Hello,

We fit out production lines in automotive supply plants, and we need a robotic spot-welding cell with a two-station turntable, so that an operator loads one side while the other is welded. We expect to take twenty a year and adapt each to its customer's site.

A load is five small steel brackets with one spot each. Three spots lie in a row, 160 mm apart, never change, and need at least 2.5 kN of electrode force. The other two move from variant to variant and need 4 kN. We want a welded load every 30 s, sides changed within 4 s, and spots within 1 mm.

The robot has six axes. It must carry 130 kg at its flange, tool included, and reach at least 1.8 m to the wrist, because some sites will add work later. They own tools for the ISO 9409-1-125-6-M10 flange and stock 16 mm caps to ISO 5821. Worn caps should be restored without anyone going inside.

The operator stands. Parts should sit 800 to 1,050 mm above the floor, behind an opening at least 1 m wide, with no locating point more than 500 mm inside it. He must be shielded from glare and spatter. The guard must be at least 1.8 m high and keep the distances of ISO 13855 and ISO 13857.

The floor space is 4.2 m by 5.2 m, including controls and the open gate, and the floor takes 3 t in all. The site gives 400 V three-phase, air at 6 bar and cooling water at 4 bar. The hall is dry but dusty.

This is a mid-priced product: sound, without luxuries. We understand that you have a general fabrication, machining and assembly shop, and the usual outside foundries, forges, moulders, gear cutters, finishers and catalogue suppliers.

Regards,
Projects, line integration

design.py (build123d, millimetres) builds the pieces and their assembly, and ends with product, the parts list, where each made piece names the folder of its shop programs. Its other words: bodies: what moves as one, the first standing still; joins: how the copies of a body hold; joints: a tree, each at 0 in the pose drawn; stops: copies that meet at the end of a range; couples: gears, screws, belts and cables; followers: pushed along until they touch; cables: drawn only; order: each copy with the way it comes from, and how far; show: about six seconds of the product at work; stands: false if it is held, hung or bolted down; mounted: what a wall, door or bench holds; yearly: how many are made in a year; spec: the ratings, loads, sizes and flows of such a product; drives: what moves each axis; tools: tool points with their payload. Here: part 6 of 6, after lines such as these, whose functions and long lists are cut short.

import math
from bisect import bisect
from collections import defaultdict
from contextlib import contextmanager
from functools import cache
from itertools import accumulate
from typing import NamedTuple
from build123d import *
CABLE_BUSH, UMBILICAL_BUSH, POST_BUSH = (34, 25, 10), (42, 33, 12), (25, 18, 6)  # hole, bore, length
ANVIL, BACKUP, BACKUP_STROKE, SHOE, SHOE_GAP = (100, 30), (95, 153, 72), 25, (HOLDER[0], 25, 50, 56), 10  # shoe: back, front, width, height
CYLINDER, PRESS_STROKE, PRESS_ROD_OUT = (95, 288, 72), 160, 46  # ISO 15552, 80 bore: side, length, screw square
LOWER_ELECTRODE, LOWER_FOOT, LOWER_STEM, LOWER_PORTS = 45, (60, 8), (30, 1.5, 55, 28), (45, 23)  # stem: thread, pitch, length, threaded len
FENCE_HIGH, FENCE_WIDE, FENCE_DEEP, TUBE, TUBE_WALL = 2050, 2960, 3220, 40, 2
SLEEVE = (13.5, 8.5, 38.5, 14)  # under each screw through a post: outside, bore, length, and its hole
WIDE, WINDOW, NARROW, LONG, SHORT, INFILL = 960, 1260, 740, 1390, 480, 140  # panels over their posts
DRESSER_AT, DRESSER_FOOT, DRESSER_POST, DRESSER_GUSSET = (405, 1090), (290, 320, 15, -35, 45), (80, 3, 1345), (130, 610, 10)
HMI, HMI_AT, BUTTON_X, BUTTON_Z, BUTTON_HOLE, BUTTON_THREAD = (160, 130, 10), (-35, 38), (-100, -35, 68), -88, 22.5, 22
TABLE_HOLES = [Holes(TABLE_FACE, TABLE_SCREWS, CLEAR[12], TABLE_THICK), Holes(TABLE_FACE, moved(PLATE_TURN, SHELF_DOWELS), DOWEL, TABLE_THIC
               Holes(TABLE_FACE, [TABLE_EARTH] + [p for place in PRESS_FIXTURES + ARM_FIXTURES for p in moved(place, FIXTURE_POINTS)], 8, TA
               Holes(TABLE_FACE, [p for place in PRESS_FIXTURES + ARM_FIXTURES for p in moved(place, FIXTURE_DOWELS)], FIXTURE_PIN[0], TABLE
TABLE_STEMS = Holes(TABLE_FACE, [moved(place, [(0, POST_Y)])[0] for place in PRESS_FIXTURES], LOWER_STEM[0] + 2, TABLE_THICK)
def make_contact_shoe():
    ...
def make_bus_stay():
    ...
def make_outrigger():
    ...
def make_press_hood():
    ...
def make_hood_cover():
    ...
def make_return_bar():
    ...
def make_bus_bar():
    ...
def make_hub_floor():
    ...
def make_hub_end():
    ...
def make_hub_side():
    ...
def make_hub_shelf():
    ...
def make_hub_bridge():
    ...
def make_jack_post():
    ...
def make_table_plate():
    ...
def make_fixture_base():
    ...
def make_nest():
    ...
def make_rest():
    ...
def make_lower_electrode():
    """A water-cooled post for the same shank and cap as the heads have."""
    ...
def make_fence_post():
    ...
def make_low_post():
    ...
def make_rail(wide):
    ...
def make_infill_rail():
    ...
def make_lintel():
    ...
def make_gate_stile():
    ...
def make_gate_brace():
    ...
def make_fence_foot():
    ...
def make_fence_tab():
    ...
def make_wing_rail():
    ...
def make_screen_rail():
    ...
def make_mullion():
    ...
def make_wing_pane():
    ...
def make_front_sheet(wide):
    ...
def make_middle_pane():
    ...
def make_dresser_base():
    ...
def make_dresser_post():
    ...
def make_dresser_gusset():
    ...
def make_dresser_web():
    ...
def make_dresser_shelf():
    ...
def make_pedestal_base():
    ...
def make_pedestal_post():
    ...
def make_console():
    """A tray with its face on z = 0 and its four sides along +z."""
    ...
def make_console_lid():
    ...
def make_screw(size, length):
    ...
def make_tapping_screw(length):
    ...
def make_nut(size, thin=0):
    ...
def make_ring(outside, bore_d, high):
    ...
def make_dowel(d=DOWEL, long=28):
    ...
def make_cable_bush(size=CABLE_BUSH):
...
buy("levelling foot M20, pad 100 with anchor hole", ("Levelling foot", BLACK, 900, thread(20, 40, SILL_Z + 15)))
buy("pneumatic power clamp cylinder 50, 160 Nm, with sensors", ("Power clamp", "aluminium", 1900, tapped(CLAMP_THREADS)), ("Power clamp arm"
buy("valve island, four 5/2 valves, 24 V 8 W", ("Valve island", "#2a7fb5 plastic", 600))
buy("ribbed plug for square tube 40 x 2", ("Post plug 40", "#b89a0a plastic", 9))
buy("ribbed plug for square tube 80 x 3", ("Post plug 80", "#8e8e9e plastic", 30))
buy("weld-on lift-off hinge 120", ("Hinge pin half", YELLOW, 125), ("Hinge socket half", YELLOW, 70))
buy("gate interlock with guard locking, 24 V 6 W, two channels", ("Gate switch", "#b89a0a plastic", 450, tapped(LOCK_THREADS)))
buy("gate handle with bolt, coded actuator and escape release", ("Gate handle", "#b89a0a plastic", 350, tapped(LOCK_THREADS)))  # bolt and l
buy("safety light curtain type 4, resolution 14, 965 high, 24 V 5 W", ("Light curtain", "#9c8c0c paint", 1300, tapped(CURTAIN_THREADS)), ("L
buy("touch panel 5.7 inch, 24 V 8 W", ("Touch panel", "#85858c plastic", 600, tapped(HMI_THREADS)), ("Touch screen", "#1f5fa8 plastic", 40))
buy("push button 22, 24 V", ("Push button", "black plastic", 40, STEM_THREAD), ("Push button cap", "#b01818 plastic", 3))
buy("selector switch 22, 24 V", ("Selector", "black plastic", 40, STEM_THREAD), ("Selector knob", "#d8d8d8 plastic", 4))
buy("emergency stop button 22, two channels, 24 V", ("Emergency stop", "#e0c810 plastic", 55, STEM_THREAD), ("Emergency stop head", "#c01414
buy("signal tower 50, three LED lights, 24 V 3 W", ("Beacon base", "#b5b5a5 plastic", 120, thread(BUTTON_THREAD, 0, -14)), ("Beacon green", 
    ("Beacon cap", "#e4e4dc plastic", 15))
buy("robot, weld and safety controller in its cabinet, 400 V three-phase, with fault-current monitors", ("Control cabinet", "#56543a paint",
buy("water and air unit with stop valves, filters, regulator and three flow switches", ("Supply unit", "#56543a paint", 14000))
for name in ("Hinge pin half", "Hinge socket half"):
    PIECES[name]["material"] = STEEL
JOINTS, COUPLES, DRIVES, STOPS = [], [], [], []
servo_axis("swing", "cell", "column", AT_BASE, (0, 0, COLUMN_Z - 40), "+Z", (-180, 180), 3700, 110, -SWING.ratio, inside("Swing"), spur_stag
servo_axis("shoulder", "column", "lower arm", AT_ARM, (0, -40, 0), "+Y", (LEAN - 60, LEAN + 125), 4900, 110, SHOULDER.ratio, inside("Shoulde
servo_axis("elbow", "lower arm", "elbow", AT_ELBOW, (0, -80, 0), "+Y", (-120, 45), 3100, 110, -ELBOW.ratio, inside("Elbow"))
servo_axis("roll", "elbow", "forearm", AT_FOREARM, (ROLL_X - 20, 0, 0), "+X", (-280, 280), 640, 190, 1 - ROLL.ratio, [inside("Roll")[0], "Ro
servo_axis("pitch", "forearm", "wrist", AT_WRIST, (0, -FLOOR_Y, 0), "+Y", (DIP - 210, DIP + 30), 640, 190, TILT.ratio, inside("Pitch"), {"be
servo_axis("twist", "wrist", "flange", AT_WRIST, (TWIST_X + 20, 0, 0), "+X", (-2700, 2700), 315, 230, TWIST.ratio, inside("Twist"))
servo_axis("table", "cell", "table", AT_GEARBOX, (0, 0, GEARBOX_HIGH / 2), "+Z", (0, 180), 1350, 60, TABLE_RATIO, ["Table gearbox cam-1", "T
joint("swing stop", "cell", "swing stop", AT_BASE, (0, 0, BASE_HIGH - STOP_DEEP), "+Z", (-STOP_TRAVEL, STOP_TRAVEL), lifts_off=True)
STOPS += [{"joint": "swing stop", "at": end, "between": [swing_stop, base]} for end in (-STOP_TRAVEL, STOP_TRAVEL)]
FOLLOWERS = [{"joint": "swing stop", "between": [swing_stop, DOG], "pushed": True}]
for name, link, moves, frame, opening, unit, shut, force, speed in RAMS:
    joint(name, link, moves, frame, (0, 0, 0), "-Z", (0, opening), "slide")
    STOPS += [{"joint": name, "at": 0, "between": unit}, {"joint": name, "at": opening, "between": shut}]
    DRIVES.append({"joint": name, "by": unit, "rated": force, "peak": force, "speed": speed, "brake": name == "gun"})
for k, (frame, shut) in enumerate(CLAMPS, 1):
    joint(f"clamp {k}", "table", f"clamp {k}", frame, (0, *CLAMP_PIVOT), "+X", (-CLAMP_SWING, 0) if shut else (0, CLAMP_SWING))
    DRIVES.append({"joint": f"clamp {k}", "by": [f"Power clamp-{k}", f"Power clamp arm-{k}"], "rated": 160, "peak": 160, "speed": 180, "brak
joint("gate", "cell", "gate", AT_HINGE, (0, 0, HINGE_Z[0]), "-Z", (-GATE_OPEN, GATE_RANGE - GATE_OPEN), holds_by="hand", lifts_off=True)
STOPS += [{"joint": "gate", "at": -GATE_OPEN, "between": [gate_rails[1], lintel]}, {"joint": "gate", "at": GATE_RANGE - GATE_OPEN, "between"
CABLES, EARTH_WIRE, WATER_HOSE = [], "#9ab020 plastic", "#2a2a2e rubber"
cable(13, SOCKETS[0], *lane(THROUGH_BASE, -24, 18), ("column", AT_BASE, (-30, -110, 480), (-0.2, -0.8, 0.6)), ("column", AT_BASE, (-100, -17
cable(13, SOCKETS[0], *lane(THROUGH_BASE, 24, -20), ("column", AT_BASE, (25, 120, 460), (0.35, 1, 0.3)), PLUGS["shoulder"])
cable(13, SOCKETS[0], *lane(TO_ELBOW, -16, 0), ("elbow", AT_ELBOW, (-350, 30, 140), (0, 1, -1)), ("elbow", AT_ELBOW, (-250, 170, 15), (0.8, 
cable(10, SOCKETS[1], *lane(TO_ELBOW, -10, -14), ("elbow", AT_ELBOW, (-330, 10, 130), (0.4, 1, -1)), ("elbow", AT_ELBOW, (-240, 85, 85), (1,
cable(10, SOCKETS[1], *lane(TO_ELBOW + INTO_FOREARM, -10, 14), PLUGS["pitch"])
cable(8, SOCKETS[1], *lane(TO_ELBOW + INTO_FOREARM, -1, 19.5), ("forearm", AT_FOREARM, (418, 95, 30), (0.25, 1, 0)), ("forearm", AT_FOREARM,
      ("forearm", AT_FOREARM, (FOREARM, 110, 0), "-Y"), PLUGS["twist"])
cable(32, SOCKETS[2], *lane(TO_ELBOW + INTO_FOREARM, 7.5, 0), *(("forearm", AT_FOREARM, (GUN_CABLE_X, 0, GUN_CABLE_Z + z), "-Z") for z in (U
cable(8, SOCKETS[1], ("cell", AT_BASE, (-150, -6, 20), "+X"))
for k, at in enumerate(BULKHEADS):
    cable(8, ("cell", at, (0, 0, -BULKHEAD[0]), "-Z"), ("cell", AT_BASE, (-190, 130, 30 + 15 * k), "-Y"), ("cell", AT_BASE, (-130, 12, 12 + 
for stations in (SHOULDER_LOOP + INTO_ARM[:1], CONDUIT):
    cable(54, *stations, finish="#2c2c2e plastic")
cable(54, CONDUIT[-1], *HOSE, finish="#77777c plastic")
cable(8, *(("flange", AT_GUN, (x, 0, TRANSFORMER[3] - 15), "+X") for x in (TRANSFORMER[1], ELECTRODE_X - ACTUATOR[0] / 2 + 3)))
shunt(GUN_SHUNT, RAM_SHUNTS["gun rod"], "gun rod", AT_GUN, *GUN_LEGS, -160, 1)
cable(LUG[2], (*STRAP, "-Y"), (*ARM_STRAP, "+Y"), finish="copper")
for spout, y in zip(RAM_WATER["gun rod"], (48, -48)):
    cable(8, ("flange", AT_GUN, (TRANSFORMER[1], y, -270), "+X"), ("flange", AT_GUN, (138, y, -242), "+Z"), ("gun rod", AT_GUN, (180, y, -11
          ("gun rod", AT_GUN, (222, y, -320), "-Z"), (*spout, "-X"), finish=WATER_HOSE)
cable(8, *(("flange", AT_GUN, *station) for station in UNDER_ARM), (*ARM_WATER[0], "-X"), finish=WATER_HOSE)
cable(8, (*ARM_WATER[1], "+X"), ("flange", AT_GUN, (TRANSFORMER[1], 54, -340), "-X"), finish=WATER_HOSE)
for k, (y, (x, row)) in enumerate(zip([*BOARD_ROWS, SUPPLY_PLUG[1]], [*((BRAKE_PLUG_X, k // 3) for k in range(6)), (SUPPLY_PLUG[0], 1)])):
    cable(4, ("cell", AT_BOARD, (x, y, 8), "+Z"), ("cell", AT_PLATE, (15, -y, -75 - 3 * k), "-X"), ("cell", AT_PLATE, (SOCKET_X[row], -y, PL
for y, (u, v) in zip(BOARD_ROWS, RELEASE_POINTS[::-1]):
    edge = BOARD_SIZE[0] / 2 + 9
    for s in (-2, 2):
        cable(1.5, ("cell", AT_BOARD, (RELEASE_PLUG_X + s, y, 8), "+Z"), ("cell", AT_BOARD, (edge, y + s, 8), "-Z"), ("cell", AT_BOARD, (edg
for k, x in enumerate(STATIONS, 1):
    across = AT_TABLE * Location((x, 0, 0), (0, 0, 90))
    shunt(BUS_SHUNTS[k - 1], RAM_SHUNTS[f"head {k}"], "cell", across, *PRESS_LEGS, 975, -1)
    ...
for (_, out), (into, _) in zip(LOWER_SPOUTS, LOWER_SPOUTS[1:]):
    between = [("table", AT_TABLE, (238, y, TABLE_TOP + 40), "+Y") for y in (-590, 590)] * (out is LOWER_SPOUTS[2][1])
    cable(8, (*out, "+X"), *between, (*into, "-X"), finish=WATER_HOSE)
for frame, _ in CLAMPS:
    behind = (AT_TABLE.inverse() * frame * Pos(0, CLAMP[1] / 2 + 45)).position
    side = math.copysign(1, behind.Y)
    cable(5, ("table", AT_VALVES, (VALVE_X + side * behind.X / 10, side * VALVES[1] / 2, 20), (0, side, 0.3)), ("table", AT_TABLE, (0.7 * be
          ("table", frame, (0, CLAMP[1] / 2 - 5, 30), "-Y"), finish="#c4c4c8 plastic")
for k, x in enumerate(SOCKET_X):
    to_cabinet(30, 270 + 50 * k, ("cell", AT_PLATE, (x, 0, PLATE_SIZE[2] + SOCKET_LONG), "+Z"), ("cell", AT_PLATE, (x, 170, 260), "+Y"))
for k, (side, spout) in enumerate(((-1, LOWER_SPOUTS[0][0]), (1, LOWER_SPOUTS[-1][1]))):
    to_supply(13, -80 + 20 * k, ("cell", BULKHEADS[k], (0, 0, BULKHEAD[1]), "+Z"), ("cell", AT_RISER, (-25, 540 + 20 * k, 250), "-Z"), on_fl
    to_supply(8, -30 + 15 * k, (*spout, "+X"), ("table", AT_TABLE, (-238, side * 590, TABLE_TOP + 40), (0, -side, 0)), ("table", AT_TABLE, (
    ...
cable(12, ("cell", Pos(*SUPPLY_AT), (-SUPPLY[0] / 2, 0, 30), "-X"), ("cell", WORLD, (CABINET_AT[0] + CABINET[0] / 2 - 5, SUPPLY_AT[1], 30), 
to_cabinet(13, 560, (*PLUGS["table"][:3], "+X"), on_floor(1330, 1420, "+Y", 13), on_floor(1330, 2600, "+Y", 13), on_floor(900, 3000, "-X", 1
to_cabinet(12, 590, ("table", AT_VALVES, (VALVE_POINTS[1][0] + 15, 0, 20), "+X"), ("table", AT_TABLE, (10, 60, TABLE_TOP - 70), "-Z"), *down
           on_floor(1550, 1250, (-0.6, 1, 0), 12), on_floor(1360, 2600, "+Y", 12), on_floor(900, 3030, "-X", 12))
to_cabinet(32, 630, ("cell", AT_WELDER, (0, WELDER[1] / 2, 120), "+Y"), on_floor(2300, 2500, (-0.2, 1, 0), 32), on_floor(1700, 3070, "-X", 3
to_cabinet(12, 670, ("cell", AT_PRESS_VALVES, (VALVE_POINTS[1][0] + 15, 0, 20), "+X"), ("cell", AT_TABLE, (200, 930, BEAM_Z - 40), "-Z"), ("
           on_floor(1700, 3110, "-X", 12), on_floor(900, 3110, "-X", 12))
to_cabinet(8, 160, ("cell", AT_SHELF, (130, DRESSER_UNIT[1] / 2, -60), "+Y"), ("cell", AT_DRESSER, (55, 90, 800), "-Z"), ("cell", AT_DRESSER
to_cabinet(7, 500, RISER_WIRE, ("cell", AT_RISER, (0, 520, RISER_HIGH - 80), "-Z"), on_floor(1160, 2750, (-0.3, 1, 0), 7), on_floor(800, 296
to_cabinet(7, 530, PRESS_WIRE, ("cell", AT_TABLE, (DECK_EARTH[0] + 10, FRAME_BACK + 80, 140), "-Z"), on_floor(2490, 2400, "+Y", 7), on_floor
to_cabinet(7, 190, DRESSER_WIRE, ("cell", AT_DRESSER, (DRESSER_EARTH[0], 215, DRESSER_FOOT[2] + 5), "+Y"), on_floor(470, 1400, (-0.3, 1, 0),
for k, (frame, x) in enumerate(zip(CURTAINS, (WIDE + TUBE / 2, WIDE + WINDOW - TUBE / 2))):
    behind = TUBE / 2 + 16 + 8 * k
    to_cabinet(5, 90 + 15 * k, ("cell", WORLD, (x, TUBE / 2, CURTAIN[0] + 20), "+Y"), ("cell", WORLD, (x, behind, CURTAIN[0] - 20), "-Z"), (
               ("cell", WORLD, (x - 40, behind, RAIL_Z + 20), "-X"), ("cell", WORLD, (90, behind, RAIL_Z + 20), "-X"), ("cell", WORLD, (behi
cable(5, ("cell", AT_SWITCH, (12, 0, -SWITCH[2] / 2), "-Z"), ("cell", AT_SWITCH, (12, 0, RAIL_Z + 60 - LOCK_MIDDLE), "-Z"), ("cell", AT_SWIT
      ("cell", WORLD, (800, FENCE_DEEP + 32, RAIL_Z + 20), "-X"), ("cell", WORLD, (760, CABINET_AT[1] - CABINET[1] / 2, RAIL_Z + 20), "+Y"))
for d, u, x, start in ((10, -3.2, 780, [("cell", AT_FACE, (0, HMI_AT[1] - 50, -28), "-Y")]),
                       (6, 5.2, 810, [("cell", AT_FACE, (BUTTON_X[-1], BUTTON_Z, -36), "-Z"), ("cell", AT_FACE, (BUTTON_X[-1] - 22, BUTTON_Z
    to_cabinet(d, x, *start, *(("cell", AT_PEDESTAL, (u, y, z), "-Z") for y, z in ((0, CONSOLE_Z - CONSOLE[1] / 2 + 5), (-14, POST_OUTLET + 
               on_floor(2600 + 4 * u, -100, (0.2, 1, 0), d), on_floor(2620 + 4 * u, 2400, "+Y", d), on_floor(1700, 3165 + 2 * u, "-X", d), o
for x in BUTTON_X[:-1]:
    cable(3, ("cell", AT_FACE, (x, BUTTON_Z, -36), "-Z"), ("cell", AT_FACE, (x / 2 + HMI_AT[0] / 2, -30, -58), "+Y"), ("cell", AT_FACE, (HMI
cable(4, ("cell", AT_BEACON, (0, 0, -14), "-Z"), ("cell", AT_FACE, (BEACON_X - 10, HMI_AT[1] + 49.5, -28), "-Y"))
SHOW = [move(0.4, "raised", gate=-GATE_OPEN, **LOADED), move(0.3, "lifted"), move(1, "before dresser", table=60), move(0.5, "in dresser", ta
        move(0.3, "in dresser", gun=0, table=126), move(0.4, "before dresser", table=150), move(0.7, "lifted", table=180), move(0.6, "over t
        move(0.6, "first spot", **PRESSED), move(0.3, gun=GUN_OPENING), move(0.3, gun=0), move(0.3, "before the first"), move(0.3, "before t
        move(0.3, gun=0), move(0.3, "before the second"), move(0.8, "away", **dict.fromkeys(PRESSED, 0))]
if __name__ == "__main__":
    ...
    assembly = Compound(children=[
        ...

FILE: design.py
        *[at * make_bus_stay() for at in PLACES["Bus stay"]],  # Bus stay
        *[at * make_press_hood() for at in PLACES["Press hood"]],  # Press hood
        *[at * make_hood_cover() for at in PLACES["Hood cover"]],  # Hood cover
        *[at * make_outrigger() for at in PLACES["Outrigger"]],  # Outrigger
        *[at * make_nut(20) for at in PLACES["Nut M20"]],  # Nut M20
        *[at * make_levelling_foot() for at in PLACES["Levelling foot"]],  # Levelling foot
        *[at * make_welder() for at in PLACES["Press transformer"]],  # Press transformer
        *[at * make_bus_bar() for at in PLACES["Bus bar"]],  # Bus bar
        *[at * make_return_bar() for at in PLACES["Return bar"]],  # Return bar
        *[at * make_post_insulator() for at in PLACES["Post insulator"]],  # Post insulator
        *[at * make_nut(10) for at in PLACES["Nut M10"]],  # Nut M10
        *[at * make_barrel(CYLINDER, PRESS_STROKE, False) for at in PLACES["Press cylinder"]],  # Press cylinder
        *[at * make_rod(CYLINDER, PRESS_STROKE, PRESS_ROD_OUT) for at in PLACES["Press cylinder rod"]],  # Press cylinder rod
        *[at * make_barrel(BACKUP, BACKUP_STROKE, False) for at in PLACES["Back-up cylinder"]],  # Back-up cylinder
        *[at * make_rod(BACKUP, BACKUP_STROKE, PRESS_ROD_OUT) for at in PLACES["Back-up cylinder rod"]],  # Back-up cylinder rod
        *[at * make_contact_shoe() for at in PLACES["Contact shoe"]],  # Contact shoe
        *[at * make_valve_island() for at in PLACES["Valve island"]],  # Valve island
        *[at * make_gearbox() for at in PLACES["Table gearbox"]],  # Table gearbox
        *[at * make_turret() for at in PLACES["Table gearbox turret"]],  # Table gearbox turret
        *[at * make_roller_cam() for at in PLACES["Table gearbox cam"]],  # Table gearbox cam
        *[at * make_hub_floor() for at in PLACES["Hub floor"]],  # Hub floor
        *[at * make_hub_side() for at in PLACES["Hub side"]],  # Hub side
        *[at * make_hub_bridge() for at in PLACES["Hub bridge"]],  # Hub bridge
        *[at * make_hub_end() for at in PLACES["Hub end"]],  # Hub end
        *[at * make_hub_shelf() for at in PLACES["Hub shelf"]],  # Hub shelf
        *[at * make_jack_post() for at in PLACES["Jack post"]],  # Jack post
        *[at * make_table_plate() for at in PLACES["Table plate"]],  # Table plate
        *[at * make_fixture_base() for at in PLACES["Fixture base"]],  # Fixture base
        *[at * make_nest() for at in PLACES["Nest"]],  # Nest
        *[at * make_clamp_body() for at in PLACES["Power clamp"]],  # Power clamp
        *[at * make_clamp_arm() for at in PLACES["Power clamp arm"]],  # Power clamp arm
        *[at * make_lower_electrode() for at in PLACES["Lower electrode"]],  # Lower electrode
        *[at * make_nut(LOWER_STEM[0]) for at in PLACES["Stem nut"]],  # Stem nut
        *[at * make_rest() for at in PLACES["Rest"]],  # Rest
        *[at * make_dresser_base() for at in PLACES["Dresser base"]],  # Dresser base
        *[at * make_dresser_post() for at in PLACES["Dresser post"]],  # Dresser post
        *[at * make_dresser_gusset() for at in PLACES["Dresser gusset"]],  # Dresser gusset
        *[at * make_dresser_shelf() for at in PLACES["Dresser shelf"]],  # Dresser shelf
        *[at * make_dresser_web() for at in PLACES["Dresser web"]],  # Dresser web
        *[at * make_plug(*DRESSER_POST[:2]) for at in PLACES["Post plug 80"]],  # Post plug 80
        *[at * make_tip_dresser() for at in PLACES["Tip dresser"]],  # Tip dresser
        *[at * make_fence_post() for at in PLACES["Fence post"]],  # Fence post
        *[at * make_fence_tab() for at in PLACES["Fence tab"]],  # Fence tab
        *[at * make_fence_foot() for at in PLACES["Fence foot"]],  # Fence foot
        *[at * make_rail(WIDE) for at in PLACES["Rail 880"]],  # Rail 880
        *[at * make_front_sheet(WIDE) for at in PLACES["Front sheet 880"]],  # Front sheet 880
        *[at * make_rail(NARROW) for at in PLACES["Rail 660"]],  # Rail 660
        *[at * make_front_sheet(NARROW) for at in PLACES["Front sheet 660"]],  # Front sheet 660
        *[at * make_mesh(*MESHES["Mesh 660x1820"]) for at in PLACES["Mesh 660x1820"]],  # Mesh 660x1820
        *[at * make_wing_rail() for at in PLACES["Wing rail"]],  # Wing rail
        *[at * make_screen_rail() for at in PLACES["Screen rail"]],  # Screen rail
        *[at * make_mullion() for at in PLACES["Mullion"]],  # Mullion
        *[at * make_plug(TUBE, TUBE_WALL) for at in PLACES["Post plug 40"]],  # Post plug 40
        *[at * make_wing_pane() for at in PLACES["Wing pane"]],  # Wing pane
        *[at * make_tapping_screw(13) for at in PLACES["Tapping screw 4.8x13"]],  # Tapping screw 4.8x13
        *[at * make_middle_pane() for at in PLACES["Middle pane"]],  # Middle pane
        *[at * make_low_post() for at in PLACES["Low post"]],  # Low post
        *[at * make_rail(WINDOW) for at in PLACES["Rail 1180"]],  # Rail 1180
        *[at * make_front_sheet(WINDOW) for at in PLACES["Front sheet 1180"]],  # Front sheet 1180
        *[at * make_ring(*SLEEVE[:3]) for at in PLACES["Sleeve"]],  # Sleeve
        *[at * make_nut(8) for at in PLACES["Nut M8"]],  # Nut M8
        *[at * make_curtain() for at in PLACES["Light curtain"]],  # Light curtain
        *[at * make_curtain_window() for at in PLACES["Light curtain window"]],  # Light curtain window
        *[at * make_mesh(*MESHES["Mesh 1180x1820"]) for at in PLACES["Mesh 1180x1820"]],  # Mesh 1180x1820
        *[at * make_lintel() for at in PLACES["Lintel"]],  # Lintel
        *[at * make_infill_rail() for at in PLACES["Infill rail"]],  # Infill rail
        *[at * make_mesh(*MESHES["Mesh 140x1820"]) for at in PLACES["Mesh 140x1820"]],  # Mesh 140x1820
        *[at * make_hinge_half(False) for at in PLACES["Hinge pin half"]],  # Hinge pin half
        *[at * make_gate_switch() for at in PLACES["Gate switch"]],  # Gate switch
        *[at * make_rail(LONG) for at in PLACES["Rail 1310"]],  # Rail 1310
        *[at * make_mesh(*MESHES["Mesh 1310x1820"]) for at in PLACES["Mesh 1310x1820"]],  # Mesh 1310x1820
        *[at * make_rail(SHORT) for at in PLACES["Rail 400"]],  # Rail 400
        *[at * make_mesh(*MESHES["Mesh 400x1820"]) for at in PLACES["Mesh 400x1820"]],  # Mesh 400x1820
        *[at * make_gate_stile() for at in PLACES["Gate stile"]],  # Gate stile
        *[at * make_gate_brace() for at in PLACES["Gate brace"]],  # Gate brace
        *[at * make_hinge_half(True) for at in PLACES["Hinge socket half"]],  # Hinge socket half
        *[at * make_gate_handle() for at in PLACES["Gate handle"]],  # Gate handle
        *[at * make_pedestal_base() for at in PLACES["Pedestal base"]],  # Pedestal base
        *[at * make_pedestal_post() for at in PLACES["Pedestal post"]],  # Pedestal post
        *[at * make_console() for at in PLACES["Console"]],  # Console
        *[at * make_cable_bush(POST_BUSH) for at in PLACES["Post bush"]],  # Post bush
        *[at * make_touch_panel() for at in PLACES["Touch panel"]],  # Touch panel
        *[at * make_touch_screen() for at in PLACES["Touch screen"]],  # Touch screen
        *[at * make_button_body() for at in PLACES["Push button"]],  # Push button

        *[at * make_button_cap() for at in PLACES["Push button cap"]],  # Push button cap
        *[at * make_nut(BUTTON_THREAD) for at in PLACES["Button nut"]],  # Button nut
        *[at * make_button_body() for at in PLACES["Selector"]],  # Selector
        *[at * make_selector_knob() for at in PLACES["Selector knob"]],  # Selector knob
        *[at * make_stop_body() for at in PLACES["Emergency stop"]],  # Emergency stop
        *[at * make_stop_head() for at in PLACES["Emergency stop head"]],  # Emergency stop head
        *[at * make_beacon_light() for at in PLACES["Beacon green"]],  # Beacon green
        *[at * make_beacon_light() for at in PLACES["Beacon amber"]],  # Beacon amber
        *[at * make_beacon_light() for at in PLACES["Beacon red"]],  # Beacon red
        *[at * make_beacon_cap() for at in PLACES["Beacon cap"]],  # Beacon cap
        *[at * make_beacon_base() for at in PLACES["Beacon base"]],  # Beacon base
        *[at * make_console_lid() for at in PLACES["Console lid"]],  # Console lid
        *[at * make_cabinet() for at in PLACES["Control cabinet"]],  # Control cabinet
        *[at * make_supply_unit() for at in PLACES["Supply unit"]],  # Supply unit
        *[at * make_dowel(6, 20) for at in PLACES["Pin 6x20"]],  # Pin 6x20
        *[at * make_dowel(8, 24) for at in PLACES["Pin 8x24"]],  # Pin 8x24
        *[at * make_dowel(10, 30) for at in PLACES["Pin 10x30"]],  # Pin 10x30
        *[at * make_dowel(10, 50) for at in PLACES["Pin 10x50"]],  # Pin 10x50
        *[at * make_dowel(16, 50) for at in PLACES["Pin 16x50"]],  # Pin 16x50
        *[at * make_screw(3, 6) for at in PLACES["Screw M3x6"]],  # Screw M3x6
        *[at * make_screw(4, 8) for at in PLACES["Screw M4x8"]],  # Screw M4x8
        *[at * make_screw(4, 10) for at in PLACES["Screw M4x10"]],  # Screw M4x10
        *[at * make_screw(5, 16) for at in PLACES["Screw M5x16"]],  # Screw M5x16
        *[at * make_screw(5, 20) for at in PLACES["Screw M5x20"]],  # Screw M5x20
        *[at * make_screw(6, 12) for at in PLACES["Screw M6x12"]],  # Screw M6x12
        *[at * make_screw(6, 16) for at in PLACES["Screw M6x16"]],  # Screw M6x16
        *[at * make_screw(6, 18) for at in PLACES["Screw M6x18"]],  # Screw M6x18
        *[at * make_screw(6, 20) for at in PLACES["Screw M6x20"]],  # Screw M6x20
        *[at * make_screw(6, 25) for at in PLACES["Screw M6x25"]],  # Screw M6x25
        *[at * make_screw(6, 40) for at in PLACES["Screw M6x40"]],  # Screw M6x40
        *[at * make_screw(6, 45) for at in PLACES["Screw M6x45"]],  # Screw M6x45
        *[at * make_screw(6, 50) for at in PLACES["Screw M6x50"]],  # Screw M6x50
        *[at * make_screw(6, 60) for at in PLACES["Screw M6x60"]],  # Screw M6x60
        *[at * make_screw(8, 12) for at in PLACES["Screw M8x12"]],  # Screw M8x12
        *[at * make_screw(8, 20) for at in PLACES["Screw M8x20"]],  # Screw M8x20
        *[at * make_screw(8, 22) for at in PLACES["Screw M8x22"]],  # Screw M8x22
        *[at * make_screw(8, 25) for at in PLACES["Screw M8x25"]],  # Screw M8x25
        *[at * make_screw(8, 40) for at in PLACES["Screw M8x40"]],  # Screw M8x40
        *[at * make_screw(8, 45) for at in PLACES["Screw M8x45"]],  # Screw M8x45
        *[at * make_screw(8, 50) for at in PLACES["Screw M8x50"]],  # Screw M8x50
        *[at * make_screw(8, 90) for at in PLACES["Screw M8x90"]],  # Screw M8x90
        *[at * make_screw(10, 25) for at in PLACES["Screw M10x25"]],  # Screw M10x25
        *[at * make_screw(10, 30) for at in PLACES["Screw M10x30"]],  # Screw M10x30
        *[at * make_screw(10, 35) for at in PLACES["Screw M10x35"]],  # Screw M10x35
        *[at * make_screw(10, 40) for at in PLACES["Screw M10x40"]],  # Screw M10x40
        *[at * make_screw(10, 45) for at in PLACES["Screw M10x45"]],  # Screw M10x45
        *[at * make_screw(10, 55) for at in PLACES["Screw M10x55"]],  # Screw M10x55
        *[at * make_screw(10, 60) for at in PLACES["Screw M10x60"]],  # Screw M10x60
        *[at * make_screw(10, 80) for at in PLACES["Screw M10x80"]],  # Screw M10x80
        *[at * make_screw(12, 30) for at in PLACES["Screw M12x30"]],  # Screw M12x30
        *[at * make_screw(12, 35) for at in PLACES["Screw M12x35"]],  # Screw M12x35
        *[at * make_screw(12, 40) for at in PLACES["Screw M12x40"]],  # Screw M12x40
        *[at * make_screw(12, 55) for at in PLACES["Screw M12x55"]],  # Screw M12x55
        *[at * make_screw(12, 60) for at in PLACES["Screw M12x60"]],  # Screw M12x60
        *[at * make_screw(16, 20) for at in PLACES["Screw M16x20"]],  # Screw M16x20
        *[at * make_screw(16, 50) for at in PLACES["Screw M16x50"]],  # Screw M16x50
        *[at * make_screw(20, 70) for at in PLACES["Screw M20x70"]],  # Screw M20x70
    ])

product = {
    "name": "Spot-welding cell with six-axis arm and turntable", "yearly": 20, "pieces": PIECES, "bodies": dict(BODIES), "joins": JOINS, "joints": JOINTS, "stops": STOPS, "followers": FOLLOWERS, "couples": COUPLES, "drives": DRIVES,
    "tools": [{"on": "Tool flange-1", "at": point(AT_GUN, 0, 0, 0), "payload_kg": 130}], "cables": CABLES, "order": ORDERS[0], "show": SHOW, "stands": False, "mounted": MOUNTED,
    "spec": {"grams": 740000 + 1720000, "volts": 400, "mates": [["Tool flange-1", "PCD 125"]],
             "flows": [{"of": "water", "bar": 4, **{end: point(frame, at[0] - 3, *at[1:]) for end, (_, frame, at) in zip(("in", "out"), spouts)}} for spouts in (RAM_WATER["gun rod"], ARM_WATER, LOWER_SPOUTS[0])]},
}
